Our therapists run walking sessions in clinics and in people's homes, for clients whose legs are weak but who can still balance. We build the kit they take along ourselves. I'd like us to make a wearable lower-body walking exoskeleton with powered hips and knees, plus a stand it hangs on between sessions. It has to take 400 N of the wearer's weight to the ground, on one leg if need be, with the knee bent up to 20 degrees. Beyond that it only has to help. Each powered joint should give 44 N m at peak and reach 420 degrees a second.

Clients must be able to sit down in it (95 degrees at the hip, 100 at the knee), swing a leg 15 degrees back and step 25 degrees out. Their hip joints sit 880 to 1,000 mm above the floor, shoes on. Leg length has to change by hand, in steps of 12 mm or finer; the width needs 25 mm of adjustment, and a spanner is fine there. Feet are up to 250 x 95 mm, shoes on. It has to pass a 650 mm doorway and weigh no more than 14 kg without the stand, and the stand gets a 450 mm square in the van. We work in dry rooms and on dry pavement, and no cables should hang along the legs. The controls need to know how each foot is loaded.

I want two hours on a charge, a battery that swaps without tools, and nothing above 60 V. Wearer and therapist each need a stop within reach, and with the power off the client must still be able to move. We'll build 20 a year, and I want each one under 15,000 euros, parts and labour. We're a small machine shop with a sewing table: no mould over 1,000 euros, and two fitters do all the assembly.

**Design reasoning**

**What a bent leg asks of its joints**

1. **Load case.** A sole under the shoe will lift the wearer by about 28 mm. With that, I split the hip height into a thigh of 390 to 470 mm and a shank of 500 to 580 mm. With the longest leg, the knee at 20 degrees and the hip above the ground contact, the knee axis lies 90 mm off the load line. That takes 400 N x 0.090 m = 36 N m on one leg, or 18 N m each on two. So 44 N m at peak is enough, and the continuous rating must exceed 18.

2. **The weight bypasses the foot.** A load-bearing sole with an ankle joint would see 400 N x 0.1 m = 40 N m whenever the load moved 100 mm ahead of the ankle. That means two more drives. Instead, each shank ends in a rounded rubber tip beside the foot. The sandal hangs from the shank by a quick link and a ring, so the ankle stays free and passes no moment.

**Four drives that fit through a door**

3. **One drive, built four times.** Each has a flat 68 mm frameless motor and a size 17 strain-wave gear of 50:1. A 100:1 gear would need less motor torque, but 43.2 V x 125 rpm/V / 100 gives only 324 degrees a second without load. At 50:1 even an almost empty battery (36 V) gives 540. The motor's 0.55 N m x 50 = 27.5 N m before losses covers the gear's 21 N m rating. At peak the motor could overload the gear, so the driver's current limit holds the joint to 44 N m.

4. **One output bearing.** The ground tip lies 42 mm inboard of the hip's output bearing, so 400 N tilts it with 17 N m. One 60 x 76 x 8 mm crossed-roller bearing takes tilt and thrust in 8 mm of width; a spaced pair would push the cover outward. The circular spline is screwed straight into the housing, so the motor case bears only the motor's torque.

5. **No brake.** The wearer must be able to move without power. A lug in an arc groove stops each driven joint mechanically.

**Letting the hips roll and turn**

6. **Roll axis at hip height.** The cross member sits about 117 mm above the hips. With the roll axes up there, a 25 degree side step would shift the leg 117 x sin 25 = 49 mm against the wearer. Drop links bring the axes down to the hips. Roll and yaw are free.

7. **The drop link's neck.** Each drop link narrows to a 15 mm tongue, and the hip axis is 183 mm ahead of the tongue's middle: 400 N x 0.183 m + 44 N m = 117 N m. The section modulus there is about 1,350 mm³, which gives 87 MPa nominal. The tongue's shoulder and its seat in the side block have 3 mm blends, because the corners see more. Drop links, side blocks, cross member and back plate are 7075-T6.

8. **Yaw pins.** At the yaw axis, 81 N m is left. Over bushes 48 mm apart that is 1.7 kN each, or 19 MPa on a 10 x 9 mm PTFE-lined bush.

**Length by hand, width by spanner**

9. **Telescopes.** A 20 x 18 mm box bar with 2.5 mm walls slides in each link, with nine lock holes 10 mm apart. At a lock hole its section modulus is about 670 mm³, so 44 N m gives 66 MPa. A 5 mm pin on a sprung lever holds it: 400 N / 19.6 mm² = 20 MPa of shear. Fully out, 72 mm of bar stays inside. The same upper link and bar serve thigh and shank on one side, which saves set-ups and serves the price.

10. **Width.** Each side block slides 15 mm on the cross member, moved by a captive screw (5 mm hexagon key) and clamped by two hexagon bolts outside the shells.

**Power, cables and feet**

11. **Wiring inside the joints.** A 7.2 mm bore through each drive takes the lead, and a slack loop in the link's head takes up the turn. Outside cables would need loops at hip and knee, just where they snag.

12. **Supply.** Twelve lithium cells in series give 43.2 V and 130 Wh. A brake chopper acts at 52.5 V, to keep braking below 60 V. Its resistor takes 180 W, though only in short bursts, as it is rated for 140 W, but four joints braking at their peak could return 4 x 323 = 1,290 W. So each driver eases its braking torque from 53 V on, to nothing at 55 V. The wearer can still be lowered with full support at 180 W / 400 N = 0.45 m/s. Two stop buttons in series, one behind for the therapist and one on the left for the wearer, open both drive rails. So does a watchdog, 20 ms after the controller's last pulse.

13. **Sandals.** Inside the rim there is 282 x 106 mm. A film with four pressure cells lies under the insole. The sandal has ears for a ring and a hole for the socket on both sides, so one design serves either leg.

14. **Stand.** The legs hang 213 mm ahead of the pole. The 400 mm base is therefore set 55 mm forward and reaches 255 mm. Off the wearer, a free leg would fall 10 degrees inward to its roll stop and strike the other. So a 334 mm foam spacer goes between the shanks, just below the shin cuffs, where the legs' own weight grips it. When it is not needed, it is kept on the 25 mm pole, held by the lips of its 22 mm mouth.

**Making twenty without moulds**

- Housings, links, arms, side blocks and cross member: milled 7075, pocketed to 2.3 mm walls where the load allows, to hold the mass.
- Hubs, shafts, cases and roll heads: turned, then milled. The shaft gets its seats in one chucking.
- Back plate, link lids, cuff plates and retainers: laser-cut aluminium, drilled in jigs. Shin brackets are 5052, because they are rolled.
- Shells, covers, dock and sandals: PA12 sintered from powder. At 20 to 80 a year, injection moulds would not pay.
- Ground tips: rubber, in a simple press mould, the only mould here.
- Belt and cuffs: cut flat and sewn to PP stiffeners.
- Bought: gears, motors, bearings, battery, connectors, buckles and quick links.

**Putting it together, and opening it again**

1. Screw the circular spline into its housing, mesh the output with it, and fit the retainer.
2. Turn the motor's wave generator into the splines, screw the case down, then add magnet and driver board. Test each drive on the bench.
3. Join the links, lay bars and leads in, close the lids, and fit levers, cuffs and sandals.
4. Build the frame on the stand: roll joints, back plate, main board, belt, shells, battery.
5. Pin the legs to the hip arms, plug them in, and close covers and lids.

A worn tip comes off by one screw, and a sandal by its quick link and one plug. The knee lead's plug does not pass the hip's bore, so it is pinned after threading; replacing that lead is slow.

**Where it stands against the brief**

The slowed knee asked for below is not yet in the model that follows, and holds up its release.

- 400 N at 20 degrees: torque enough, 36 of 44 N m on the longest leg, once a bench test shows that the drives give it. It is not continuous on one leg, where 21 N m lasts to about 11.5 degrees; how long the motor bears 36 N m is to be worked out and tested. At 90 degrees only about 120 N is left. This holds if belt and cuffs bring the weight in over the hip axes, which is to be tested, as is the frame's strength. Fatigue at the lock holes and the tongue's corners is still to be worked out. Roll is free, so on one leg the wearer keeps the balance sideways.
- 44 N m: not yet shown. The gear allows it, but the driver's 15 A x 0.076 N m/A x 50 = 57 N m is before losses, and 77 % must reach the joint. If a bench test finds less, the driver needs more current. 420 degrees a second: 540 without load; under load, to be tested.
- Movement: met, with 108 degrees at the hip, 112 at the knee, 21 back and 30 out.
- Fit: met. The leg's 890 to 1,050 mm, in 10 mm steps, suit hips 862 to 1,021 mm above the shoe's sole. The width changes by 30 mm, and the shoe size fits.
- Doorway: met, 561 mm at the widest setting.
- Dry rooms and pavement: tips and sandals have rubber treads, whose grip and wear are to be tested.
- 14 kg: met by estimate at 12.6 kg, to be weighed. The program's target of 22.9 kg is these 14 kg and the 8.9 kg stand.
- Two hours: allows 65 W on average; to be tested.
- Below 60 V: a full battery has 50.4 V. Hard braking can exceed the chopper's 180 W: one joint alone can return 44 N m x 7.33 rad/s = 323 W before losses. The drivers' limit is set to hold the rails at 55 V, and their peak voltage is to be tested. So is how long, and how often, the 140 W resistor bears 180 W. The price is that a joint braking alone against a full battery keeps its 44 N m only up to 180 W / 44 N m = 4.1 rad/s, or 234 degrees a second.
- Tool-free battery, foot sensing: met, with catches worked by hand and four cells under each foot.
- Two stops: fitted, but the wearer's sits about 100 mm behind the back. Clients must try it before release; if any can't reach it, it has to move forward.
- Moving without power: nothing locks, but the drag of gear and motor is to be tested. The price of having no brake is that a stop hands the 400 N back to the wearer at once. A gentler stop is missed: each knee's driver must store enough charge to short its motor's windings while its sole is loaded, for some seconds after its rail opens, so that a standing knee sinks slowly and a swinging leg stays free to step; how slowly, and with how much drag, has to be worked out and tested.
- No cables along the legs: missed at the ankle, where a short lead runs to each sandal. Would you accept it, or should each sandal report by radio, with a small battery of its own to charge?
- Stand: met by its 400 mm base. The machine hung on it is at least 531 mm wide: does the van have room for that above the 450 mm square? The machine must be lifted off level, with two hands. Whoever hangs it up must put the foam spacer between the shanks, or the free legs fall inward.
- 15,000 euros, the tip's mould and the two fitters' hours: not costed, which must be done before release. The repeated drive, the shared links and bars, and printing without moulds serve it.

design.py (build123d, millimetres) builds the pieces and their assembly, and ends with product, the parts list, where each made piece names the folder of its shop programs. Its other words: bodies: what moves as one, the first standing still; joins: how the copies of a body hold; joints: a tree, each at 0 in the pose drawn; stops: copies that meet at the end of a range; couples: gears, screws, belts and cables; springs: their two ends; cables: drawn only; order: each copy with the way it comes from, and how far; show: about six seconds of the product at work; carries: the load of its use; yearly: how many are made in a year; spec: the ratings, loads, sizes and flows of such a product; drives: what moves each axis; tools: tool points with their payload. Part 1 of 4:

FILE: design.py
from contextlib import contextmanager
from functools import cache
from math import cos, degrees, hypot, pi, radians, sin, sqrt, tan

from build123d import *

# ---------------------------------------------------------------- sizes
# Skeleton. The pelvis has x forward and z up, with its origin level with the roll and hip axes.
PELVIS_Z, PELVIS_LEAN = 1131, 3
ROLL_X, ROLL_Y = 46, 117                    # front face of the drop link, and the roll axis
YAW_X, HIP_X, HIP_Y = 120, 213, 217         # HIP_Y: inner face of the hip housing
THIGH, SHANK = 400, 500
THIGH_OUT, SHANK_OUT = 12, 2                # how far the seam of each telescope stands open
LINK_T, LINK_STEP, LID_T = 24, 25, 2        # each link lies one step further in than the one above
RIGHT, LEFT = 1, -1
HIP_BACK, TOES_DOWN = {RIGHT: 3, LEFT: 0}, 4
ROLL_RANGE, YAW_RANGE, HIP_RANGE, KNEE_RANGE = (-10, 30), (-5, 30), (-21, 108), (-2, 112)
TRAVEL, NOTCH = 82, 10
NOTCHES = range(SHANK_OUT, TRAVEL + 1, NOTCH)

# Metric screws: pitch, clearance hole; socket head, button head and its height, key
PITCH = {2.5: 0.45, 3: 0.5, 4: 0.7, 5: 0.8, 6: 1, 8: 1.25}
CLEAR = {2.5: 2.9, 3: 3.4, 4: 4.5, 5: 5.5, 6: 6.6, 8: 9}
CAP_HEAD = {2.5: 4.5, 3: 5.5, 4: 7, 5: 8.5, 6: 10, 8: 13}
BUTTON_HEAD = {2.5: (4.7, 1.4), 3: (5.7, 1.65), 4: (7.6, 2.2), 5: (9.5, 2.75), 6: (10.5, 3.3)}
HEX_HEAD = {6: (10, 4)}
KEY = {2.5: 1.5, 3: 2, 4: 2.5, 5: 3, 6: 4, 8: 5}
SUNK_HEAD, PRESS, SLIP, BOND, LEAD, PRINT_PLAY = 2.24, 0.02, 0.02, 0.03, 0.5, 0.3
BLEND = 3      # the root radius of milled floors and shoulders that carry the leg

# Drive: z runs outward from the housing's inner face
JOINT_D, RING_TOP, HUB_ROOM, CASE_SEAT = 90, 21.5, 70, 45
CROSS_BORE, CROSS_D, CROSS_W = 60, 76, 8    # crossed-roller bearing
PINCH, LINK_FLOOR = 0.15, -14.5      # a hub ends short of what is screwed to it, so that the screws clamp an inner ring even if that is 0.12 under its width
RETAINER_T, RETAINER_R, RETAINER_SCREWS = 2.5, 41.5, range(40, 321, 56)
STOP_R, STOP_SLOT, STOP_SPARE, LUG_W, LUG_H, LUG_HALF = 41, 4.6, 2, 4, 6.2, 5      # a lug on the housing runs in a groove of the link
STOP_GROOVE = (STOP_SPARE + LUG_HALF - 90 - HIP_RANGE[0], -STOP_SPARE - LUG_HALF - 90 - HIP_RANGE[1])
KNEE_LUG = (STOP_GROOVE[1] + 180 - KNEE_RANGE[0] - degrees((STOP_SLOT - LUG_W) / 2 / STOP_R), LUG_HALF)      # longer, so that the knee cannot be overstretched
HUB_TOP, HUB_FLOOR, HUB_END, HUB_D, HUB_BORE, HUB_MOUTH = 10, -8, LINK_FLOOR + PINCH, 50, 45.6, 53
HUB_SEAT = (CROSS_BORE + PRESS / 2) / 2      # k5
HUB_R, HUB_SCREWS, HUB_DOWELS, HUB_DOWEL_IN = 19, range(30, 360, 60), (0, 180), 4
GEAR_D, GEAR_PILOT, GEAR_Z, GEAR_TOP, RATIO = 60, 48, 12.5, 19, 50      # size 17 strain-wave set
SPLINE_R, SPLINE_SCREWS, FLEX_R, FLEX_SCREWS, FLEX_BOSS = 27, [22.5 * k for k in range(16)], 9.5, range(0, 360, 60), -5
FLEX_SEAT, FLEX_ROOM = -11, 14.2      # the recess for the heads of the flexspline's screws
ROTOR_BORE, ROTOR_BEARING_D, ROTOR_BEARING_W, LOWER_BEARING, UPPER_BEARING = 15, 24, 5, 2, 20.5     # 6802
ROTOR_BEARING_SEAT, END_FLOAT = (ROTOR_BEARING_D + BOND) / 2, 0.6      # the upper bearing locates the rotor, and the lower one floats
CASE_D, CASE_END, CASE_FLOOR, CASE_TOP, LOBE_D = 72, 19.5, 23, 38.5, 84
CASE_RIM, CASE_POST = 37, 6      # the driver stands clear of the rim, on posts under the bare laminate round its screws
O_RING_R, O_RING_CORD, O_RING_GROOVE = 32.25, 1.5, (2.4, 1.15)
CASE_R, CASE_SCREWS, CASE_SEAT_Z = 38, (45, 135, 225, 315), 26
STATOR_D, ROTOR_D, ROTOR_SEAT, STACK_Z, STACK_TOP, SHAFT_TOP = 68, 40, 33, 26.5, 34.5, 36
SET_SCREW_Z, SHAFT_FLAT, SHAFT_BORE = 10, 7.1, 11.4
TUBE_D, TUBE_BORE, TUBE_BODY, TUBE_TOP, TUBE_LOCK, TUBE_MOUTH = 10, 7.2, 10.6, 38, (-1.8, [30]), 0.7      # the tube centres flexspline and clamp ring on the hub
TUBE_SEAT, CLAMP_FLOOR = TUBE_D / 2, LOWER_BEARING - END_FLOAT
MAGNET_BORE, MAGNET_D, MAGNET_T = 9.5, 20, 5      # gives the angle sensor 50 mT, both radially and tangentially
BOARD_T, DRIVER_D, DRIVER_HOLE, DRIVER_R, DRIVER_SCREWS, COVER_SCREW_Z = 1.6, 80, 18, 36.5, (90, 180, 270), 26
LEAD_ANGLE, HALL_ANGLE, LEAD_R = 135, 315, 30
LEAD_WINDOWS = {LEAD_ANGLE: 18, HALL_ANGLE: 15}      # the stator's plugs come up through the driver
# Sockets of the driver, no two alike: radius, angle, the way the mouth looks, width
DRIVER_SOCKETS = {"bus": (33, 0, 0, 16.8), "sole": (24, 210, 30, 6.6), "motor": (19, LEAD_ANGLE, LEAD_ANGLE, 20.8), "Hall": (20, HALL_ANGLE, HALL_ANGLE, 12.3)}
SOCKET_DEPTH, SOCKET_H, CLIP_R = 7, 2, 16
CLIPS = {"Cable clip": (0, 4, 4), "Lead clip": (DRIVER_SOCKETS["sole"][1], 2.5, 1.6)}      # at hip and knee: angle, the lead's diameter and height
COVER_FACE, TONGUE_RISE, COVER_WALL, COVER_NECK = 45, 3.5, 2, 80
ARC_IN, ARC_OUT, ARC_HALF, ARC_T = 24, 32, 105, 1

# Thigh and shank: x runs down the link from the axis, y forward, z outward from the housing above
FACE, BACK = -1, -1 - LINK_T
WIDE, SLIM, STEP_AT, BEVEL = 23, -9, (101, 115), 2.5
SEAM = ((240, SLIM), (262, WIDE))
HEAD_FACE, HEAD_FLOOR, HEAD_BOSS, HEAD_HOLE = -3.5, -18, 65, 11
BAR_W, BAR_H, BAR_WALL, BAR_CORNER, BAR_U, BAR_Z, BAR_TOP, BAR_END, BAR_PLAY = 20, 18, 2.5, 0.5, 7, -13.85, 86, 296, 0.3
BAR_NOSE, RELIEF_RAMP = 1, 6      # lead-ins of the bar's end and of the channel's pads
BAR_SCREWS, END_STOPS, WINDOWS = (270, 288), (190, 198), range(208, 249, NOTCH)
MOUNT_AT, MOUNT_U = 65, 14
LID_FRONT, LID_REAR, THIN_WALL, CORNER = 19.7, -5.7, 2.3, 3.2      # lids on the inner side
HEAD_LID_R, HEAD_LID_SCREWS, HEAD_LID_END = 41.4, range(45, 360, 90), 46.5
CEILING, LANDS = FACE - 1.7, (BAR_U - BAR_W / 2 + 2, BAR_U + BAR_W / 2 - 2)      # the face is thinned between the lands that the bar slides on
LEVER_PIVOT, LEVER_SPRING, LOCK_AT, LEVER_LIFT, LEVER_OUT, LEVER_START, LEVER_END = (108, 19.5), 80, 176, 4, 27.5, 74, 185
LOCK_D, LOCK_HOLE, LOCK_SHANK, LOCK_NOSE = 5, 5.2, 7, 3.5
SPRING_Z, SPRING_SEATS, SPRING_SEAT_D, SPRING_D, SPRING_WIRE, SPRING_COILS, SPRING_FREE = -11, (12, 26), 7.5, 7, 1, 7, 18.3      # 25 N, and 10 N at the pin
KNEE_AT, NECK_BEVEL, GUIDE_AT, GUIDE_Y = THIGH - THIGH_OUT, 3, 85, 12
ANKLE_AT, TIP_U, TIP_END, TIP_BORE, TIP_PAD, SOLE_LEAD_AT = 386, 3, 490, 20, 6, 350
PLUG_RIM = SHANK - SHANK_OUT - TIP_END - TIP_PAD
TIP_CUP, TIP_WELL, TIP_SEAT, TIP_WASHER = (17, 8), 10, -4, (4.3, 9, 0.8)      # the tip's spigot fills a cup in the plug, and a sunk screw keeps it there

# Roll joint: z runs backward from the drop link's front face
ROLL_D, ROLL_BORE, ROLL_BEARING_D, ROLL_RIM, ROLL_SPIGOT = 82, 50, 66, 14, 76      # crossed-roller bearing
ROLL_RETAINER_R, ROLL_RETAINER_T, ROLL_RETAINER_SCREWS = 37, 4, range(24, 337, 24)      # the rings and their screws bear 112 N m of tilt
ROLL_RING_R, ROLL_RING_T, ROLL_RING_SCREWS = 21, 5, range(18, 360, 36)
ROLL_STOP_R, ROLL_HEAD_FACE, ROLL_HEAD_END, ROLL_LUG_H = 36.5, -5, -17, 8
ROLL_FACE, ROLL_HOLLOW, ROLL_LUG_HALF = 40, 34, 8
ROLL_COVER_Z, DROP_TOP, DROP_TONGUE, DROP_SCREWS = 18, 120, 9, [(x, y) for x in (98, 113) for y in (-14, 14)]
SADDLE_SCREWS, SADDLE_Z, SADDLE_W, SADDLE_T = (53, 79), 7.5, 24, 9
# Hip arm: x forward from the roll head's face, y outward from the roll axis
ARM_X, ARM_H, ARM_BEVEL, ARM_ROOT, KNUCKLE_GAP, TONGUE_H, BUSH_FLANGE = ROLL_X - ROLL_HEAD_END, 58, 3, 16, 0.3, 39, 1
YAW_AT, YAW_PIN, YAW_LOCKS, BUSH_PLAY = (YAW_X - ARM_X, HIP_Y + LINK_T / 2 - ROLL_Y), 10, (-14, 14), 0.05      # pin
BUSH_D, BUSH_RIM, BUSH_L = 12, 18, 9
YAW_PIN_L, HIP_SHOULDER, HIP_LID_SCREWS = 20, HIP_X - YAW_X - LINK_T / 2 - KNUCKLE_GAP, ((73, -22.5), (73, 22.5))
ARM_SCREWS, ARM_DOWELS, ARM_OUTLET = [(y, z) for y in (-13, 13) for z in (-18, 18)], (-21, 21), YAW_AT[1] - 4.5
ARM_SEAM = YAW_AT[0] - LINK_T / 2 - KNUCKLE_GAP
ARM_DUCT, DUCT_W, KNUCKLE_BORE, ARM_LID_SCREWS = ((11.8, 39), (31.8, 101)), 18.4, 15, ((10, 25.5), (39.5, 112))

# Pack, in the pelvis's frame
BEAM_Z, BEAM_X, BEAM_Y, BEAM_WEB, LUG_Y = (91, 143), (-19, 14), 84, 10, 24
BLOCK_Y, KEY_Z, WIDTH_SCREW, WIDTH_SEAT = (48, 150), (107.5, 114), (30, 128), 141
CLAMP_Y, CLAMP_Z, WASHER_T = 76, (100, 135), 1.6      # the clamp bolts stand on the block's front, outside the shells
WIDTH_SHIFT, BLOCK_END, SET_COLLAR = 15, 131, (6, 12, 8)      # the pelvis stands at its narrowest, and opens 15 a side
BLOCK_LID_Y, BLOCK_LID_SCREWS = 85, ((89.5, 110), (137, 138), (145.5, 99))
PLATE_X, PLATE_T, PLATE_Y, PLATE_Z, PLATE_RIM = 47, 8, 62, (-20, 290), 6
WAIST_Y, WAIST_Z = 37, (67, 173)
PLATE_SCREWS, BELT_SCREWS = [(y, z) for y in (-15, 15) for z in (100, 134)], [(y, z) for y in (-30, 30) for z in (74, 117)]
DOCK_SCREWS, MAIN_SCREWS = [(y, z) for y in (-54, 54) for z in (180, 245)], [(y, z) for y in (-56, 56) for z in (-6, 60)]
MAIN_SIZE, MAIN_Z, MAIN_GAP = (122, 76), 27, 8
# Sockets of the main board: place, width, depth, height
MAIN_SOCKETS = {"right": (25, 15.7, 10, 7.4), "left": (-25, 15.7, 10, 7.4), "battery": (-42, 15.6, 14, 8.2), "stop": (42, 12.7, 10, 7.4)}
RESISTOR, RESISTOR_Z, RESISTOR_SCREW, RESISTOR_LEADS, RESISTOR_PINS = (16, 21, 5), 66, 81, 10.9, 58      # TO-247
BATTERY, BATTERY_AT, DOCK_WALL, DOCK_FLOOR, PLUG_AT = (46, 118, 92), (18, 0, 166), 3, 6, (34.5, 41)
RAILS, DOCK_TOP, DOCK_LEAD, HANDLE_H = {1: 4, -1: 0}, 272, 2, 28      # unequal rails let the battery in one way only
SHELL_WALL, SHELL_FRONT, BUTTON_Z, BUTTON_WALL = 2, PLATE_X + PLATE_T, 276, 4
LAMP_Z, LAMP_D, LAMP_EAR, LAMP_WALL = 306.5, 6, 14, 3      # the lamp sits on an ear of the upper shell, so that the lid lifts off without a lead
SIDE_BUTTON_X, SIDE_STOP_Z, SWITCH_Z = -26, 182, 242      # on the left side, where the wearer's hand reaches
CATCH_X, CATCH_W, CATCH_L, CATCH_T, BARB, BARB_L = 8, 14, 24, 1.5, 0.7, 10      # the battery lid's catches
SHELL_SEAM = ((-80, 106), (-52, 108), (-29, 156), (60, 156))
# Shell rows: height, back, rear edge of the side, half width, half width of the back
UPPER_ROWS = ((100, -68, -52, 70, 45), (216, -60, -44, 70, 45), (298, -49, -31, 70, 45), (316, -44, -35, 53, 40))
LOWER_ROWS = ((-28, -36, -28, 58, 38), (-14, -53, -43, 70, 45), (104, -61, -50, 70, 45), (160, -61, -50, 70, 45))
CHEEK_Y, CHEEK_FOOT, CHEEK_CROWN = 75, ((-42, -13), (42, -13), (42, 154), (-28, 154), (-49, 108)), ((-38, -5), (39, -5), (39, 145), (-23, 145), (-44, 105))
UPPER_SCREWS, LOWER_SCREWS = ((-40, 215), (40, 215)), ((-16, 97), (16, 97))
PAD_T, CLOTH_T, FOAM_T, FLAP_T, WEB_T, STIFF_T = 15, 1, 6, 2, 1.5, 2
CUFF_WASHER = (20, 2.5)

# Soft rings: straight along x, straight along y, corner radius outside the padding. Cloth lies smooth, without folds or loose ends
BELT, THIGH_CUFF, SHIN_CUFF, ANKLE_CUFF = (76, 10, 109), (66, 16, 70), (26, 56, 55), (42, 0, 42)
CUFF_END, CUFF_SCREWS, CUFF_PLATE_T = 213, (110, 185), 6
SHIN_END, SHIN_FRONT, SHIN_Z, SHIN_SCREWS = 102, 85, -101, (2, 40)
BRACKET_AT, BRACKET_W, BRACKET_R, BRACKET_TOP = 60, 26, 48, -12
# Bands: ring, offset of the outer face, thickness, corner radius, rows of (place on the ring, bottom, top)
WAIST_ROWS = ((-3.9, 26, 136), (-2, 26, 162), (-0.5, 22, 162), (0.5, 22, 162), (2, 26, 162), (3.9, 26, 136))
THIGH_ROWS = ((-3.9, 0, 112), (-2.4, 0, 120), (-0.8, 0, 162), (0.8, 0, 162), (2.4, 0, 120), (3.9, 0, 112))
SHIN_ROWS = ((-3.85, 8, 100), (-2.4, 6, 108), (-0.8, 0, 134), (0.8, 0, 134), (2.4, 6, 108), (3.85, 8, 100))
WING_FOOT = 134
BANDS = {
    "Waist belt": (BELT, 0, CLOTH_T, 12, WAIST_ROWS),
    "Waist padding": (BELT, -CLOTH_T, FOAM_T, 12, (*WAIST_ROWS[:2], (-0.9, 24, WING_FOOT - 2), (0.9, 24, WING_FOOT - 2), *WAIST_ROWS[4:])),
    "Belt flap": (BELT, FLAP_T, FLAP_T, 18, ((2.9, 33, 129), (5.3, 33, 129))),
    "Belt pocket": (BELT, FLAP_T + 1, FLAP_T + 1, 8, ((1.75, 31, 141), (2.85, 31, 141))),
    "Belt strap": (BELT, FLAP_T + WEB_T, WEB_T, 2, ((3, 62, 100), (5.2, 62, 100))),
    "Belt stiffener": (BELT, STIFF_T, STIFF_T, 10, ((-0.7, 58, 150), (0.7, 58, 150))),
    "Back wing": (BELT, -CLOTH_T, FOAM_T - 1, 14, ((0.27, WING_FOOT, 302), (0.56, WING_FOOT, 292), (0.8, WING_FOOT, 215))),
    "Upper strap": (BELT, 1 - CLOTH_T - FOAM_T, WEB_T, 2, ((0.42, 245, 283), (0.74, 160, 198))),
    "Thigh cuff": (THIGH_CUFF, 0, CLOTH_T, 12, THIGH_ROWS),
    "Thigh padding": (THIGH_CUFF, -CLOTH_T, FOAM_T, 12, THIGH_ROWS),
    "Thigh flap": (THIGH_CUFF, FLAP_T, FLAP_T, 18, ((1.15, 18, 98), (5.2, 18, 98))),
    "Thigh strap": (THIGH_CUFF, FLAP_T + WEB_T, WEB_T, 2, ((1.25, 45.5, 70.5), (5.1, 45.5, 70.5))),
    "Thigh stiffener": (THIGH_CUFF, STIFF_T, STIFF_T, 10, ((-0.7, 14, 118), (0.7, 14, 118))),
    "Shin cuff": (SHIN_CUFF, 0, CLOTH_T, 12, SHIN_ROWS),
    "Shin padding": (SHIN_CUFF, -CLOTH_T, FOAM_T, 12, SHIN_ROWS),
    "Shin strap": (SHIN_CUFF, WEB_T, WEB_T, 2, ((1.3, 42, 67), (6.4, 42, 67))),
    "Shin stiffener": (SHIN_CUFF, STIFF_T, STIFF_T, 8, ((-0.8, 30, 116), (0.8, 30, 116))),
    "Ankle pad": (ANKLE_CUFF, 0, FLAP_T + 1, 8, ((0.1, 122, 160), (7.9, 122, 160))),
    "Ankle strap": (ANKLE_CUFF, WEB_T, WEB_T, 3, ((-0.3, 135, 153), (4.3, 135, 153))),
}

# Sandal: x forward from the pivot, z up from the ground
SANDAL_Z, ANKLE_H, HEEL_X, HEEL_R, BALL_Y, TOE_X = -88, 110, -31, 45, 56, 212
OUTSOLE_T, DECK_Z, RIM_Z, SANDAL_WALL, RIB_T, FILM_T, INSOLE_T = 2, 24, 32, 3, 1.2, 0.5, 4
RIBS_X, RIBS_Y = range(-64, 200, 20), range(-40, 41, 20)
BINDING_T, BINDING_SCREWS, BINDING_SCREW_Z = 1.5, (113, 137), 15
BINDING_ROWS = ((88, BALL_Y, 94), (148, BALL_Y, 74), (204, BALL_Y - 13, 56))      # place, half width, height
BINDING_X, LADDER_W, LADDER_END, LADDER_PITCH = sum(BINDING_SCREWS) / 2, 14, 30, 4      # the binding draws in by 20 and lets out by 8, or pulls free
TOOTH_H, TEETH, PAWL_Z = 1.5, 8, LADDER_END + 3 * LADDER_PITCH
POST_X, POST_TOP, POST_WINDOW, KEEPER = -58, 158, (16, 78, 112), (54, 21)
# Ankle: a quick link joins the shank's eye to a ring, which webbing loops tie to the sandal. It has no stops, and the foot pitches, rolls and floats on it
EYE_AT, EYE_HOLE, EYE_BAR, EYE_T, EYE_COLLAR = 16.5, 6.5, 3.5, 4, 6      # EYE_AT: from the shank to the middle of the eye's bar
EYE_BORE, EYE_SEAT, EYE_LAND = 6.01, 6.025 / 2, 6      # under the collar the bolt is 6 s6 in a hole of 6 H7
QUICK_WIRE, QUICK_R, QUICK_SPAN, QUICK_DROOP = 2.5, 4.75, 14, 30      # quick link of 21 x 7 inside
RING_WIRE, RING_R, RING_Y = 4, 14.5, BACK - SANDAL_Z - EYE_AT      # welded ring of 25 inside
RING_HANGS = QUICK_SPAN + QUICK_R - QUICK_WIRE / 2 - RING_WIRE / 2      # the ring's wire lies in the link's far bow
RING_AT = (-(RING_HANGS + RING_R) * cos(radians(QUICK_DROOP)), ANKLE_H - (RING_HANGS + RING_R) * sin(radians(QUICK_DROOP)))
LOOP_W, LOOP_NECK, SANDAL_LOOP, CUFF_LOOP, EAR_ANGLES, CUFF_ANGLE = 20, 11, 30, 40, (240, 302), 100
LOOP_FOLD = sqrt((RING_R - RING_WIRE / 2) ** 2 - (LOOP_NECK / 2) ** 2) + RING_WIRE / 2      # from the ring's centre, when a loop's edges bear on the wire
EAR_POST, EAR_BAR = 5, 7
SOLE_BOARD, SOLE_BOARD_AT, SOLE_SCREWS, SOLE_HOLE, SOLE_HOLE_D = (40, 32), (20, 0, 13), ((-2, -12), (-2, 12)), (-14, 15), 8
SOLE_POCKET, SOLE_LEDGE = (-20, 44, -17, 17), 3
SOLE_SOCKET = SOCKET_DEPTH / 2 + 1.5 - SOLE_BOARD[0] / 2

# Stand
BASE_D, BASE_T, BASE_X, COLLAR_D, COLLAR_H, COLLAR_R, COLLAR_SCREWS = 400, 20, 55, 44, 38, 17.3, range(75, 360, 90)
POLE_D, POLE_WALL, POLE_TOP, HEAD_D, HEAD_TOP, PINCH_Z, PINCH_ANGLES = 25, 2, 1088, 20, 1250, 24, (210, 300)


# ---------------------------------------------------------------- sketches and features
ADD, CUT, KEEP = Mode.ADD, Mode.SUBTRACT, Mode.INTERSECT
DOWN = (Align.CENTER, Align.CENTER, Align.MAX)
SIDE = Plane(origin=(0, 0, 0), x_dir=(1, 0, 0), z_dir=(0, -1, 0))      # sketches in x and z


def polar(r, angles):
    return [(r * cos(radians(a)), r * sin(radians(a))) for a in angles]


def on(points, level, way=1, plane=Plane.XY):
    """Places on a face of the plane, at that level, which looks along the plane's normal (1) or against it (-1)."""
    return [plane.location * Pos(x, y, level) * Rot(0 if way > 0 else 180, 0, 0) for x, y in points]


def toward(point, normal):
    return Plane(origin=point, z_dir=normal).location


def radial(r, z, angles):
    return [Rot(0, 0, a) * Pos(r, 0, z) * Rot(0, 90, 0) for a in angles]


def plan(corners, r=0):
    """A polygon; a corner may bring a radius of its own."""
    with BuildSketch() as sketch:
        with BuildLine():
            Polyline(*[c[:2] for c in corners], close=True)
        make_face()
        for c in corners:
            if radius := (c[2] if len(c) > 2 else r):
                fillet(sketch.vertices().sort_by_distance(c[:2])[0], radius)
    return sketch.sketch


def panel(x0, x1, y0, y1, r=0):
    return plan([(x0, y0), (x1, y0), (x1, y1), (x0, y1)], r)


def keyhole(d, corners, r=7):
    """A round head with a neck, blended where they meet."""
    neck = plan(corners)      # the blend takes the end mill's radius
    with BuildSketch() as sketch:
        Circle(d / 2)
        add(neck)
        fillet([v for v in sketch.vertices() if abs(hypot(v.X, v.Y) - d / 2) < 1e-4 and v.X > 0 and abs(v.Y) > 1], r)
    return sketch.sketch


def arc_slot(r, start, end, width):
    with BuildSketch() as sketch:
        with BuildLine(mode=Mode.PRIVATE) as path:
            CenterArc((0, 0), r, min(start, end), abs(end - start))
        SlotArc(path.wire(), width)
    return sketch.sketch


def track(points, width):
    """Straight slots from point to point."""
    with BuildSketch() as sketch:
        for a, b in zip(points, points[1:]):
            SlotCenterPoint(((a[0] + b[0]) / 2, (a[1] + b[1]) / 2), b, width)
    return sketch.sketch


def hollow(r, bosses, boss_r):
    """A round room, with bosses for screws standing in from its wall."""
    with BuildSketch() as sketch:
        Circle(r)
        with Locations(*bosses):
            Circle(boss_r, mode=CUT)
        fillet([v for v in sketch.vertices() if min(hypot(v.X - x, v.Y - y) for x, y in bosses) < boss_r + 0.01 and abs(hypot(v.X, v.Y) - r) < 1e-4], CORNER)
    return sketch.sketch


def slab(sketch, z0, z1, mode=ADD, plane=Plane.XY):
    extrude(plane.offset(z0) * sketch, amount=z1 - z0, dir=plane.z_dir, mode=mode)


def bevelled(sketch, z0, z1, top=0, bottom=0, plane=Plane.XY):
    with BuildPart() as part:
        slab(sketch, z0, z1)
        for size, end in ((top, -1), (bottom, 0)):
            if size:
                chamfer(part.faces().sort_by(Axis.Z)[end].outer_wire().edges(), size)
    return plane.location * part.part


def pocket(sketch, z0, floor, plane=Plane.XY):
    """A pocket whose floor blends into its walls."""
    with BuildPart(mode=Mode.PRIVATE) as room:
        slab(sketch, z0, floor)
        fillet(room.faces().sort_by_distance((0, 0, 1000 * (floor - z0))).filter_by(Plane.XY)[0].edges(), BLEND)
    add(plane.location * room.part, mode=CUT)


def spun(profile, mode=ADD):
    revolve(Plane.XZ * plan(profile), Axis.Z, mode=mode)


def ring(bore, d, z0, z1, mode=ADD):
    spun([(bore / 2, z0), (d / 2, z0), (d / 2, z1), (bore / 2, z1)], mode)


def pegs(places, d, length, mode=ADD):
    with Locations(*places):
        Cylinder(d / 2, length, align=DOWN, mode=mode)


def drilled(places, d, depth):
    pegs(places, d, depth, CUT)


def countersink(places, d):
    with Locations(*places):
        Cone(0, d / 2, d / 2, align=DOWN, mode=CUT)


def tapped(places, m, depth):
    """A blind thread, with its tap hole three pitches deeper."""
    drilled(places, m, depth)
    drilled(places, m - PITCH[m], depth + 3 * PITCH[m])


def reamed(places, d, depth):
    """A blind dowel hole, with its pilot hole a little deeper."""
    drilled(places, d, depth)
    drilled(places, round(d - 0.2, 1), depth + 0.8)


def sunk(places, m, depth):
    drilled(places, CLEAR[m], depth)
    countersink(places, SUNK_HEAD * m)


def counterbored(places, m, depth, d, seat):
    drilled(places, CLEAR[m], depth)
    drilled(places, d, seat)


def skin(sections):
    """Flat facets through polygons of points in space."""
    return Solid.make_loft([Wire.make_polygon(points) for points in sections], ruled=True)


def other_hand(part, plane=Plane.XZ):
    return part.mirror(plane)


# ---------------------------------------------------------------- standard parts
@cache
def make_screw(standard, m, length):
    edge, sunk_r = 0.12 * m, SUNK_HEAD * m / 2
    tip = [(0, -length), (m / 2 - edge, -length), (m / 2, edge - length)]
    with BuildPart() as part:
        if standard == "ISO4762":
            top, r = m, CAP_HEAD[m] / 2
            spun([*tip, (m / 2, 0), (r, 0), (r, 0.9 * top), (0.9 * r, top), (0, top)])
        elif standard == "ISO7380":
            r, top = BUTTON_HEAD[m][0] / 2, BUTTON_HEAD[m][1]
            spun([*tip, (m / 2, 0), (r, 0), (r, 0.15 * top), (0.8 * r, 0.7 * top, 0.3 * m), (0.45 * r, top), (0, top)])
        elif standard == "ISO10642":
            top = 0
            spun([*tip, (m / 2, m / 2 - sunk_r), (sunk_r, 0), (0, 0)])
        elif standard == "ISO4017":
            spun([*tip, (m / 2, 0), (0, 0)])
            add(make_nut(0, *HEX_HEAD[m]))
            return part.part
        elif standard == "TAPPING":
            top = 0.83 * m
            spun([(0, -length), (0.1 * m, -length), (m / 2, 0.8 * m - length), (m / 2, 0), (0.95 * m, 0), (0.95 * m, 0.48 * m), (0.62 * m, top), (0, top)])
        else:
            top = 0
            spun([*tip, (m / 2, 0), (0, 0)])
        with BuildSketch(Plane.XY.offset(top)):
            RegularPolygon((0.8 * m if standard == "ISO4762" else m / 2 if standard == "ISO4026" else KEY.get(m, 0.6 * m)) / 2, 6, major_radius=False)
        extrude(amount=-0.44 * m, mode=CUT)
    return part.part


@cache
def make_dowel(d, length):
    with BuildPart() as part:
        spun([(0, 0), (0.4 * d, 0), (d / 2, 0.1 * d), (d / 2, length - 0.1 * d), (0.4 * d, length), (0, length)])
    return part.part


@cache
def make_sleeve(bore, d, length):
    with BuildPart() as part:
        ring(bore, d, 0, length)
    return part.part


def make_nut(m, flats, height, dome=0):
    with BuildPart() as part:
        with BuildSketch():
            RegularPolygon(flats / 2, 6, major_radius=False)
        extrude(amount=height)
        if dome:
            spun([(0, height), (0.475 * flats, height), (0.475 * flats, dome, 0.46 * flats), (0, dome)])
        if m:
            drilled(on([(0, 0)], 0, -1), m, 0.6 * dome if dome else height)
    return part.part


def make_o_ring():
    with BuildPart() as part:
        Torus(O_RING_R, O_RING_CORD / 2)
    return part.part


def make_socket(width, depth=SOCKET_DEPTH, height=SOCKET_H):
    """A keyed socket, whose mouth looks along x. Its plug is in, and is one with it"""
    with BuildPart() as part:
        slab(panel(-depth / 2, depth / 2, -width / 2, width / 2), 0, height)
        slab(panel(0, depth / 2, -width / 6, width / 6), 0.8 * height, height, CUT)
    return part.part


def make_main_socket(key):
    return make_socket(*MAIN_SOCKETS[key][1:])


def make_driver_socket(key):
    return make_socket(DRIVER_SOCKETS[key][3])


def make_set_collar():
    with BuildPart() as part:
        ring(SET_COLLAR[0] + 2 * SLIP, SET_COLLAR[1], 0, SET_COLLAR[2])
        drilled(radial(SET_COLLAR[1] / 2, SET_COLLAR[2] / 2, [0]), 4, SET_COLLAR[1] / 2)
    return part.part


def make_cuff_washer():
    d, t = CUFF_WASHER
    with BuildPart() as part:
        spun([(0, 0), (d / 2, 0), (d / 2, 0.5), (d / 4, t), (0, t)])
        sunk(on([(0, 0)], t), 4, t)
    return part.part


def make_clip(name):
    """It grips the lead that goes down the hollow axis, so that no twist or pull reaches a plug."""
    angle, d, height = CLIPS[name]
    with BuildPart() as part:
        slab(panel(-2.5, 2.5, -d / 2 - 1, d / 2 + 1), 0, height + 1)
        slab(track([(0, height), (0, height + d)], d), -3, 3, CUT, Plane.YZ)
    return part.part


def make_leg_plug():
    """Plug and socket are mated, and are one"""
    with BuildPart() as part:
        slab(panel(-12, 12, -5.1, 5.1), 0, 5.2)
        slab(panel(-6, 6, 5.1, 9), 0, 4.2)
    return part.part


def make_insert(m):
    with BuildPart() as part:
        ring(m, m + 1, -4, 0)
    return part.part


def make_bush():
    with BuildPart() as part:
        spun([(YAW_PIN / 2 + SLIP, 0), (BUSH_RIM / 2, 0), (BUSH_RIM / 2, BUSH_FLANGE), (BUSH_D / 2, BUSH_FLANGE), (BUSH_D / 2, BUSH_L), (YAW_PIN / 2 + SLIP, BUSH_L)])
    return part.part


def make_grommet():
    with BuildPart() as part:
        spun([(1.4, -5), (3.1, -5), (3.1, 0), (4.5, 0), (4.5, 1.2), (2.4, 4), (1.4, 4)])
    return part.part


# ---------------------------------------------------------------- drive
def make_flexspline():
    with BuildPart() as part:
        spun([(TUBE_SEAT, HUB_FLOOR), (13.6, HUB_FLOOR), (13.6, -5.7), (22, -5.7), (22, GEAR_Z), (22.2, GEAR_Z), (22.2, GEAR_TOP), (21.4, GEAR_TOP), (21.4, FLEX_BOSS), (TUBE_SEAT, FLEX_BOSS)])
        drilled(on(polar(FLEX_R, FLEX_SCREWS), FLEX_BOSS), CLEAR[5], 3)
    return part.part


def make_circular_spline():
    with BuildPart() as part:
        ring(44.8, GEAR_D, GEAR_Z, GEAR_TOP)
        ring(44.8, GEAR_PILOT, GEAR_Z - 1.3, GEAR_Z)
        drilled(on(polar(SPLINE_R, SPLINE_SCREWS), GEAR_TOP), 3, GEAR_TOP - GEAR_Z)
    return part.part


def make_wave_generator():
    low = LOWER_BEARING + ROTOR_BEARING_W
    with BuildPart() as part:
        spun([(ROTOR_BORE / 2, low), (8.8, low), (8.8, low + 0.6), (12, low + 0.6), (12, GEAR_Z), (21.2, GEAR_Z), (21.2, GEAR_TOP - 0.3),
              (8.8, GEAR_TOP - 0.3), (8.8, UPPER_BEARING), (ROTOR_BORE / 2, UPPER_BEARING)])
        drilled(radial(12, SET_SCREW_Z, [0]), 3, 6)
    return part.part


def make_stator():
    with BuildPart() as part:
        ring(ROTOR_D + 1, STATOR_D, STACK_Z, STACK_TOP)
        spun([(21.5, STACK_Z - 3, 1.5), (32.5, STACK_Z - 3, 1.5), (32.5, STACK_TOP + 3, 1.5), (21.5, STACK_TOP + 3, 1.5)])
    return part.part


HUB_PROFILE = [(TUBE_SEAT, FLEX_SEAT), (FLEX_ROOM, FLEX_SEAT), (FLEX_ROOM, HUB_END), (HUB_D / 2 - LEAD, HUB_END), (HUB_D / 2, HUB_END + LEAD), (HUB_D / 2, -2.8),
               (HUB_SEAT - LEAD, -2.8), (HUB_SEAT, -2.8 + LEAD), (HUB_SEAT, CROSS_W), (32.3, CROSS_W), (32.3, HUB_TOP), (HUB_MOUTH / 2 + LEAD, HUB_TOP),
               (HUB_MOUTH / 2, HUB_TOP - LEAD), (HUB_MOUTH / 2, 0), (HUB_BORE / 2, 0), (HUB_BORE / 2, HUB_FLOOR), (TUBE_SEAT, HUB_FLOOR)]


def make_output_hub():
    with BuildPart() as part:
        spun(HUB_PROFILE)
        drilled(on(polar(FLEX_R, FLEX_SCREWS), FLEX_SEAT, -1), CLEAR[5], HUB_FLOOR - FLEX_SEAT)
        drilled(on(polar(HUB_R, HUB_SCREWS), HUB_END, -1), 4, HUB_FLOOR - HUB_END)
        reamed(on(polar(HUB_R, HUB_DOWELS), HUB_END, -1), 3 - PRESS, HUB_DOWEL_IN)
    return part.part


TUBE_FIT, MAGNET_SEAT, MAGNET_Z = (TUBE_D - SLIP / 2) / 2, MAGNET_BORE / 2 - BOND, TUBE_TOP - MAGNET_T
TUBE_PROFILE = [(TUBE_BORE / 2 + TUBE_MOUTH, HUB_END), (TUBE_FIT - 0.3, HUB_END), (TUBE_FIT, HUB_END + 0.3), (TUBE_FIT, CLAMP_FLOOR), (TUBE_BODY / 2, CLAMP_FLOOR), (TUBE_BODY / 2, MAGNET_Z),
                (MAGNET_SEAT, MAGNET_Z), (MAGNET_SEAT, TUBE_TOP), (TUBE_BORE / 2 + TUBE_MOUTH, TUBE_TOP), (TUBE_BORE / 2, TUBE_TOP - TUBE_MOUTH), (TUBE_BORE / 2, HUB_END + TUBE_MOUTH)]


def make_cable_tube():
    """Its shoulders stop the clamp ring and the magnet. It lifts out with the motor once the flexspline's screws are undone."""
    with BuildPart() as part:
        spun(TUBE_PROFILE)
    return part.part


CLAMP_PROFILE = [(TUBE_SEAT, FLEX_BOSS), (13.5, FLEX_BOSS), (14.5, FLEX_BOSS + 1), (14.5, LOWER_BEARING + ROTOR_BEARING_W), (ROTOR_BEARING_SEAT + LEAD, LOWER_BEARING + ROTOR_BEARING_W),
                 (ROTOR_BEARING_SEAT, LOWER_BEARING + ROTOR_BEARING_W - LEAD), (ROTOR_BEARING_SEAT, CLAMP_FLOOR), (TUBE_SEAT, CLAMP_FLOOR)]


def make_clamp_ring():
    """Clamps the flexspline and guides the rotor's lower bearing."""
    with BuildPart() as part:
        spun(CLAMP_PROFILE)
        drilled(on(polar(FLEX_R, FLEX_SCREWS), FLEX_BOSS, -1), 5, CLAMP_FLOOR - FLEX_BOSS)
        drilled(radial(14.5, *TUBE_LOCK), 3, 10.5)
    return part.part


SHAFT_PROFILE = [(SHAFT_BORE / 2, LOWER_BEARING), (ROTOR_BORE / 2 - LEAD, LOWER_BEARING), (ROTOR_BORE / 2, LOWER_BEARING + LEAD), (ROTOR_BORE / 2, UPPER_BEARING + ROTOR_BEARING_W),
                 (8.8, UPPER_BEARING + ROTOR_BEARING_W), (8.8, 27.2), (ROTOR_SEAT / 2 - 0.02 - LEAD, 27.2), (ROTOR_SEAT / 2 - 0.02, 27.2 + LEAD), (ROTOR_SEAT / 2 - 0.02, STACK_TOP),
                 (ROTOR_SEAT / 2 + 2, STACK_TOP), (ROTOR_SEAT / 2 + 2, SHAFT_TOP), (14, SHAFT_TOP), (14, 29.5), (SHAFT_BORE / 2, 29.5)]


def make_rotor_shaft():
    with BuildPart() as part:
        spun(SHAFT_PROFILE)
        slab(panel(SHAFT_FLAT, 9, -5, 5), SET_SCREW_Z - 2, SET_SCREW_Z + 2, CUT)
    return part.part


CASE_PILOT, STATOR_SEAT = (CASE_SEAT - SLIP) / 2, STATOR_D / 2 + 0.02
CASE_PROFILE = [(10.8, STACK_Z), (10.8, UPPER_BEARING + ROTOR_BEARING_W), (ROTOR_BEARING_SEAT, UPPER_BEARING + ROTOR_BEARING_W), (ROTOR_BEARING_SEAT, CASE_END + LEAD),
                (ROTOR_BEARING_SEAT + LEAD, CASE_END), (CASE_PILOT - 0.3, CASE_END), (CASE_PILOT, CASE_END + 0.3), (CASE_PILOT, RING_TOP),
                (LOBE_D / 2, RING_TOP), (LOBE_D / 2, CASE_TOP), (STATOR_SEAT + 0.3, CASE_TOP), (STATOR_SEAT + 0.3, CASE_RIM), (STATOR_SEAT, CASE_RIM - 0.3), (STATOR_SEAT, STACK_Z)]


def make_motor_case():
    """It bears the motor's torque only; the joint's goes from the circular spline straight into the housing."""
    lobes = sorted((*CASE_SCREWS, *DRIVER_SCREWS))
    with BuildPart() as part:
        spun(CASE_PROFILE)
        ring(28, 66, CASE_FLOOR, STACK_Z, CUT)
        with BuildSketch(mode=Mode.PRIVATE) as outline:
            Circle(CASE_D / 2)
            for angle in lobes:
                Rectangle(LOBE_D / 2 + 1, 9, align=(Align.MIN, Align.CENTER), rotation=angle)
            fillet([v for v in outline.vertices() if abs(hypot(v.X, v.Y) - CASE_D / 2) < 1e-4], 4.2)
        slab(outline.sketch, CASE_END, CASE_TOP, KEEP)
        with BuildSketch(Plane.XY.offset(CASE_RIM)):
            Circle(LOBE_D / 2 + 1)
            with Locations(*polar(DRIVER_R, DRIVER_SCREWS)):
                Circle(CASE_POST / 2, mode=CUT)
        extrude(amount=CASE_TOP - CASE_RIM, mode=CUT)
        counterbored(on(polar(CASE_R, CASE_SCREWS), CASE_RIM), 3, CASE_RIM - RING_TOP, 6.1, CASE_RIM - CASE_SEAT_Z)
        tapped(on(polar(DRIVER_R, DRIVER_SCREWS), CASE_TOP), 2.5, 6)
        tapped(radial(LOBE_D / 2, COVER_SCREW_Z, DRIVER_SCREWS), 2.5, 4.5)
    return part.part


def retainer(d, bore, t, m, points, stop_r, lug_half):
    """Shims under it set its pinch on the bearing, and are left out"""
    with BuildPart() as part:
        ring(bore, d, -t, 0)
        sunk(on(points, -t, -1), m, t)
        slab(arc_slot(stop_r + 3, -lug_half, lug_half, STOP_SLOT + 6), -t, 0, CUT)
    return part.part


def make_bearing_retainer():
    return retainer(JOINT_D, CROSS_D - 5, RETAINER_T, 2.5, polar(RETAINER_R, RETAINER_SCREWS), STOP_R, KNEE_LUG[0])


def make_roll_retainer():
    return retainer(ROLL_D, ROLL_BEARING_D - 5, ROLL_RETAINER_T, 3, polar(ROLL_RETAINER_R, ROLL_RETAINER_SCREWS), ROLL_STOP_R, ROLL_LUG_HALF)


def make_driver_board():
    with BuildPart() as part:
        ring(DRIVER_HOLE, DRIVER_D, 0, BOARD_T)
        drilled(on(polar(DRIVER_R, DRIVER_SCREWS), BOARD_T), 2.7, BOARD_T)
        for angle, length in LEAD_WINDOWS.items():
            slab(Rot(0, 0, angle) * panel(LEAD_R - 3, LEAD_R + 3, -length / 2, length / 2, 2), 0, BOARD_T, CUT)
    return part.part


def bearing_seat(bearing_d, bore, stop_r, lug, lug_h):
    spun([(0, 0), (bearing_d / 2 + LEAD, 0), (bearing_d / 2, LEAD), (bearing_d / 2, CROSS_W), (bore / 2, CROSS_W), (bore / 2, LINK_T), (0, LINK_T)], CUT)
    slab(arc_slot(stop_r, *lug, LUG_W), -lug_h, 0)
    slab(arc_slot(bearing_d / 2 + 1.5, lug[0] - 3, lug[1] + 3, 3), 0, 2 * LEAD)      # the lead-in stops beside the lug


SPLINE_SEAT = GEAR_D + SLIP


def drive_seat(lug):
    """What the hip and the knee housing have in common: seats for the bearing, the circular spline and the motor case, in one line."""
    ring(0, JOINT_D + 1, RING_TOP, LINK_T, CUT)
    bearing_seat(CROSS_D, CASE_SEAT, STOP_R, lug, LUG_H)
    tapped(on(polar(RETAINER_R, RETAINER_SCREWS), 0, -1), 2.5, 6.5)
    spun([(0, CROSS_W), (HUB_ROOM / 2, CROSS_W), (HUB_ROOM / 2, GEAR_Z + 1), (SPLINE_SEAT / 2 + LEAD, GEAR_Z + 1), (SPLINE_SEAT / 2, GEAR_Z + 1 + LEAD), (SPLINE_SEAT / 2, GEAR_TOP), (0, GEAR_TOP)], CUT)
    countersink(on([(0, 0)], RING_TOP), CASE_SEAT + 0.6)
    sunk(on(polar(SPLINE_R, SPLINE_SCREWS), RING_TOP), 3, RING_TOP - GEAR_TOP)
    ring(2 * O_RING_R - O_RING_GROOVE[0], 2 * O_RING_R + O_RING_GROOVE[0], RING_TOP - O_RING_GROOVE[1], RING_TOP, CUT)
    tapped(on(polar(CASE_R, CASE_SCREWS), RING_TOP), 3, 7)
    for middle in range(0, 360, 90):
        slab(arc_slot(40, middle - 33, middle + 33, 6.4), CROSS_W + 1.5, RING_TOP, CUT)


def yaw_tongue():
    """The hip housing's knuckle about its pin, seen from above: each flat meets the arm at one end of the range."""
    r, reach = LINK_T / 2, LINK_T / 2 + KNUCKLE_GAP
    inward, outward = radians(-YAW_RANGE[0]), radians(YAW_RANGE[1])
    tip = reach / cos((inward + outward) / 2)
    apex = (tip * cos((outward - inward) / 2), tip * sin((outward - inward) / 2), r)
    return plan([(-200, -r - 1), (0, -r - 1), ((reach - r * sin(inward)) / cos(inward), -r - 1), ((reach - r * sin(inward)) / cos(inward), -r), apex,
                 ((reach - r * sin(outward)) / cos(outward), r), ((reach - r * sin(outward)) / cos(outward), r + 1), (-200, r + 1)])


def beyond_ring(end, half, play=0):
    """The part of a housing's neck that its lid covers."""
    with BuildSketch() as sketch:
        Rectangle(end - play, 2 * half, align=(Align.MIN, Align.CENTER))
        Circle(JOINT_D / 2 + 3 + play, mode=CUT)
    return sketch.sketch


def make_hip_housing():
    pin, room = HIP_X - YAW_X, [(48, -12), (42, -25.5, CORNER), (67, -25.5, CORNER), (67, -17), (77, -17, 6.5)]
    with BuildPart() as part:
        add(bevelled(keyhole(JOINT_D, [(0, -ARM_H / 2), (pin + 20, -ARM_H / 2), (pin + 20, ARM_H / 2), (0, ARM_H / 2)]), 0, LINK_T, ARM_BEVEL))
        for way in (1, -1):
            slab(panel(HIP_SHOULDER, pin + 21, way * TONGUE_H / 2, way * ARM_H), 0, LINK_T, CUT)
        slab(Pos(pin, LINK_T / 2) * yaw_tongue(), -ARM_H, ARM_H, KEEP, SIDE)
        drive_seat((-LUG_HALF, LUG_HALF))
        slab(beyond_ring(HIP_SHOULDER, ARM_H), 0, LID_T, CUT)
        slab(plan([*room, *((c[0], -c[1], *c[2:]) for c in reversed(room))]), 0, LINK_T - 3, CUT)
        slab(panel(49, 76, -16, 16, 6.5), 0, LINK_T, CUT)
        tapped(on(HIP_LID_SCREWS, LID_T, -1), 2.5, 6)
        drilled([toward((pin, TONGUE_H / 2, LINK_T / 2), (0, 1, 0))], YAW_PIN - PRESS, TONGUE_H)
        drilled([toward((pin + 13, 0, LINK_T / 2), (1, 0, 0))], KNUCKLE_BORE, 38)      # cable way
        drilled(on([(pin, y) for y in YAW_LOCKS], LINK_T), 4, LINK_T / 2)
    return part.part

def make_hip_lid():
    with BuildPart() as part:
        slab(beyond_ring(HIP_SHOULDER, ARM_H / 2, PRINT_PLAY), 0, LID_T)
        sunk(on(HIP_LID_SCREWS, 0, -1), 2.5, LID_T)
    return part.part


def make_yaw_pin():
    with BuildPart() as part:
        add(make_dowel(YAW_PIN, YAW_PIN_L))
        drilled(on([(0, 0)], YAW_PIN_L), 6 - PITCH[6], 10)      # the puller's thread is left plain
    return part.part


def from_knee(corners):
    return [(KNEE_AT - c[0], -c[1], *c[2:]) for c in corners]


KNEE_OUTLINE = from_knee([*SEAM, (KNEE_AT, WIDE), (KNEE_AT, -WIDE), (268, -WIDE), (254, SLIM, 7)])
KNEE_LID_SCREWS = from_knee([(336, LID_FRONT), (336, -LID_FRONT), (279, LID_FRONT), (279, -7), (250, LID_REAR)])
CHANNEL = (BAR_U - BAR_W / 2 - BAR_PLAY / 2, BAR_U + BAR_W / 2 + BAR_PLAY / 2)
CHANNEL_TOP, LID_Z = BAR_Z + BAR_H / 2 + BAR_PLAY / 2, BACK + LID_T


def knee_lid_outline():
    with BuildSketch() as sketch:
        add(plan(KNEE_OUTLINE))
        Circle(JOINT_D / 2 + 3 + PRINT_PLAY, mode=CUT)
    return sketch.sketch


@cache
def make_right_knee_housing():
    front = [toward((KNEE_AT - s, -WIDE, BAR_Z + LINK_STEP), (0, -1, 0)) for s in BAR_SCREWS]
    with BuildPart() as part:
        add(bevelled(keyhole(JOINT_D, KNEE_OUTLINE), 0, LINK_T, NECK_BEVEL))
        drive_seat(KNEE_LUG)
        slab(beyond_ring(170, 30), 0, LID_T, CUT)
        room = [(230, CHANNEL[0]), (230, CHANNEL[1]), (339, CHANNEL[1], CORNER), (339, -CHANNEL[1], CORNER), (BAR_END - 3, -CHANNEL[1], CORNER), (BAR_END - 3, CHANNEL[0])]
        slab(plan(from_knee(room)), 0, CHANNEL_TOP + LINK_STEP, CUT)
        slab(panel(KNEE_AT - 331, KNEE_AT - BAR_END, THIN_WALL - WIDE, WIDE - THIN_WALL, CORNER), 0, CHANNEL_TOP + LINK_STEP, CUT)
        slab(plan(from_knee([(305, -11.5), (305, THIN_WALL - WIDE), (269, THIN_WALL - WIDE, CORNER), (259.8, -11.5, CORNER)])), 0, CHANNEL_TOP + LINK_STEP, CUT)
        slab(panel(51, 76, -15, 15, CORNER), 0, LINK_T, CUT)
        sunk(on([(GUIDE_AT, y) for y in (-GUIDE_Y, GUIDE_Y)], LINK_T), 3, 4)
        tapped(on(KNEE_LID_SCREWS, LID_T, -1), 2.5, 6)
        sunk(front, 3, 8)
        tapped([place * Pos(0, 0, -20) for place in front], 3, 11.5)
    return part.part


def make_left_knee_housing():
    return other_hand(make_right_knee_housing())


@cache
def make_right_knee_lid():
    with BuildPart() as part:
        slab(knee_lid_outline(), 0, LID_T)
        sunk(on(KNEE_LID_SCREWS, 0, -1), 2.5, LID_T)
    return part.part


def make_left_knee_lid():
    return other_hand(make_right_knee_lid())


def make_cable_guide():
    top = CHANNEL_TOP + LINK_STEP
    with BuildPart() as part:
        slab(panel(-5, 5, -16.5, 16.5, 1), top - 12, top)
        slab(panel(-6, 6, -8.5, 8.5), top - 8, top, CUT)
        drilled(on([(0, y) for y in (-GUIDE_Y, GUIDE_Y)], top), 3, 12)
    return part.part


def arc_outline(play=0):
    with BuildSketch() as sketch:
        Circle(ARC_OUT + play)
        Circle(ARC_IN - play, mode=CUT)
        add(plan([(0, 0), *polar(60, (180 - ARC_HALF - 2 * play, 0, ARC_HALF - 180 + 2 * play))]), mode=CUT)
    return sketch.sketch


def make_blue_arc():
    with BuildPart() as part:
        slab(arc_outline(), 0, ARC_T)
    return part.part


def cover(d, foot, face, inside, screw_z, neck):
    """A joint's cap, with the neck and the raised tongue that roof the cable. Sections: place, half width below and above, height."""
    r, wall, ridge = d / 2, COVER_WALL, face + TONGUE_RISE
    section = lambda x, low, high, z0, z1: [(x, -low, z0), (x, low, z0), (x, high, z1), (x, -high, z1)]
    necks = [(20, 23, 17, face), (44, 20, 15, face - 1.5), (neck - 8, 19, 15, face - 10), (neck, 19, 18, 28)]
    tongues = [(-6, 17, 10.5, ridge), (45, 16, 10, ridge), (61, 11, 9.5, face - 6)]
    with BuildPart() as part:
        spun([(0, foot), (r, foot), (r - 0.5, face - 7, 8), (r - 2.4, face, 3.5), (0, face)])
        add(skin([section(x, low, high, LINK_T, z) for x, low, high, z in necks]))
        add(skin([section(x, low, high, z - 8.5, z) for x, low, high, z in tongues]))
        with Locations((tongues[0][0], 0, ridge)):
            Cone(tongues[0][1], tongues[0][2], 8.5, align=DOWN)
        spun([(0, foot), (inside, foot), (inside, face - 6.3), (r - 3.9, face - wall, 2), (0, face - wall)], CUT)
        add(skin([section(min(x, neck - wall), low - wall, high - wall, LINK_T - 1, z - wall) for x, low, high, z in necks]), mode=CUT)
        add(skin([section(x, high - 1, high - 1.6, face - 12, z - 1.5) for x, (place, low, high, z) in zip((-12, 44.5, 60), tongues)]), mode=CUT)
        slab(arc_outline(PRINT_PLAY), face - ARC_T, face, CUT)
        sunk(radial(r - 0.2, screw_z, DRIVER_SCREWS), 2.5, 4)
        drilled(radial(r + 1, screw_z, DRIVER_SCREWS), SUNK_HEAD * 2.5, 1.2)
    return part.part


def make_drive_cover():
    return cover(JOINT_D, RING_TOP, COVER_FACE, LOBE_D / 2 + PRINT_PLAY, COVER_SCREW_Z, COVER_NECK)


def make_roll_cover():
    return cover(ROLL_D, ROLL_RIM, ROLL_FACE, ROLL_SPIGOT / 2 + PRINT_PLAY, ROLL_COVER_Z, COVER_NECK + 8)


# ---------------------------------------------------------------- thigh and shank
LINK_OUTLINE = [(0, -WIDE), (STEP_AT[0], -WIDE), (STEP_AT[1], SLIM, 7), *SEAM, (0, WIDE)]
LINK_LID_SCREWS = [*((s, LID_FRONT) for s in (97, 145, 205, 248)), *((s, LID_REAR) for s in (125, 180, 232))]
MOUNT_SCREWS = [(MOUNT_AT, -MOUNT_U), (MOUNT_AT, MOUNT_U)]
STOP_FLOOR, NECK_HALF, SLEEVES = HEAD_FACE - 3, WIDE - THIN_WALL, (MOUNT_AT - 5, MOUNT_AT + 5, MOUNT_U - 5)
SPRING_BOSS = BAR_TOP - 1      # the front sleeve runs on so far, and seats the lever's spring
LINK_ROOM = [(49, -NECK_HALF, CORNER), (SLEEVES[0], -NECK_HALF, CORNER), (SLEEVES[0], -SLEEVES[2], 3), (SLEEVES[1], -SLEEVES[2], 3), (SLEEVES[1], -NECK_HALF, CORNER),
             (100, -NECK_HALF, CORNER), (117.5, CHANNEL[0]), (270, CHANNEL[0]), (270, CHANNEL[1]), (SPRING_BOSS, CHANNEL[1], CORNER), (SPRING_BOSS, SLEEVES[2], 3),
             (SLEEVES[0], SLEEVES[2], 3), (SLEEVES[0], NECK_HALF, CORNER), (49, NECK_HALF, CORNER)]
THIN_FACE = [(50, -19, CORNER), (SLEEVES[0] - 1, -19, CORNER), (SLEEVES[0] - 1, -8, 4), (SLEEVES[1] + 1, -8, 4), (SLEEVES[1] + 1, -19, CORNER), (99, -19, CORNER), (117, LANDS[0]),
             (END_STOPS[0] - 5, LANDS[0], CORNER), (END_STOPS[0] - 5, LANDS[1], CORNER), (SPRING_BOSS + 1, LANDS[1], CORNER), (SPRING_BOSS + 1, 8, 3.5), (SLEEVES[0] - 1, 8, 4), (SLEEVES[0] - 1, 19, CORNER), (50, 19, CORNER)]


def reliefs(front, rear, level):
    """Thins a channel's walls between the pads that guide the bar and take the lid's screws. Ramps lead the bar onto each pad."""
    for spans, side, wall in ((front, CHANNEL[1], NECK_HALF), (rear, CHANNEL[0], SLIM + THIN_WALL)):
        for start, end in spans:
            slab(plan([(start, BAR_U), (end, BAR_U), (end, side), (end - RELIEF_RAMP, wall, 2 * CORNER), (start + RELIEF_RAMP, wall, 2 * CORNER), (start, side)]), level, CHANNEL_TOP, CUT)


def head_room(island=0):
    """The hollow of a link's head, in which the harness keeps its slack."""
    room = hollow(JOINT_D / 2 - THIN_WALL, polar(HEAD_LID_R, HEAD_LID_SCREWS), 3.8)
    with BuildSketch() as sketch:
        add(room)
        Rectangle(55, 30, align=(Align.MIN, Align.CENTER))
        if island:
            Circle(island, mode=CUT)
    return sketch.sketch


@cache
def make_right_upper_link():
    front = lambda s, z: [toward((s, WIDE, z), (0, 1, 0))]
    with BuildPart() as part:
        add(bevelled(keyhole(JOINT_D, LINK_OUTLINE), LID_Z, FACE, BEVEL))
        ring(0, JOINT_D + 2, HEAD_FACE, FACE, CUT)
        ring(0, HEAD_BOSS, HEAD_FACE, 0)
        spun([(0, 0), (CROSS_BORE / 2 + 0.02 + LEAD, 0), (CROSS_BORE / 2 + 0.02, -LEAD), (CROSS_BORE / 2 + 0.02, HEAD_FACE), (HUB_D / 2 + 0.3, HEAD_FACE),
              (HUB_D / 2 + 0.3, LINK_FLOOR), (FLEX_ROOM, LINK_FLOOR), (FLEX_ROOM, FLEX_SEAT - 5.4), (HEAD_HOLE, FLEX_SEAT - 5.4), (HEAD_HOLE, LID_Z), (0, LID_Z)], CUT)
        slab(arc_slot(STOP_R, *STOP_GROOVE, STOP_SLOT), STOP_FLOOR, HEAD_FACE, CUT)
        slab(head_room(), LID_Z, HEAD_FLOOR, CUT)
        slab(head_room(27.5), LID_Z, STOP_FLOOR - 1.5, CUT)
        ring(55, 74.4, LID_Z, HEAD_FACE - 2, CUT)
        slab(plan(LINK_ROOM), LID_Z, CHANNEL_TOP, CUT)
        for area in (plan(THIN_FACE), panel(END_STOPS[1] + 5, SEAM[0][0], *LANDS, CORNER)):
            slab(area, LID_Z, CEILING, CUT)
        reliefs(((114, 140), (150, 170), (182, 200), (210, 243)), ((130, 175), (185, 227)), LID_Z)
        sunk(on(polar(HUB_R, HUB_SCREWS), HEAD_FLOOR, -1), 4, LINK_FLOOR - HEAD_FLOOR)
        drilled(on(polar(HUB_R, HUB_DOWELS), LINK_FLOOR), 3.03, LINK_FLOOR - HEAD_FLOOR)
        tapped(on(polar(HEAD_LID_R, HEAD_LID_SCREWS) + LINK_LID_SCREWS, LID_Z, -1), 2.5, 6)
        sunk(on(MOUNT_SCREWS, FACE), 4, LINK_T)
        drilled(on([(s, BAR_U) for s in END_STOPS], FACE), 4, 4)
        drilled(on([(s, BAR_U) for s in WINDOWS], FACE), 2.6, 4)
        tapped(on([LEVER_PIVOT], FACE), 3, 6.5)
        drilled(front(LOCK_AT, BAR_Z), LOCK_SHANK + 0.3, 7)
        drilled(front(LEVER_SPRING, SPRING_Z), SPRING_SEAT_D, WIDE - SPRING_SEATS[0])
    return part.part


def make_left_upper_link():
    return other_hand(make_right_upper_link())


def make_head_lid():
    """It comes off by itself, and frees the hub's screws and the harness's slack."""
    with BuildPart() as part:
        slab(keyhole(JOINT_D, [(0, -WIDE), (HEAD_LID_END - PRINT_PLAY, -WIDE), (HEAD_LID_END - PRINT_PLAY, WIDE), (0, WIDE)]), BACK, LID_Z)
        sunk(on(polar(HEAD_LID_R, HEAD_LID_SCREWS), BACK, -1), 2.5, LID_T)
    return part.part
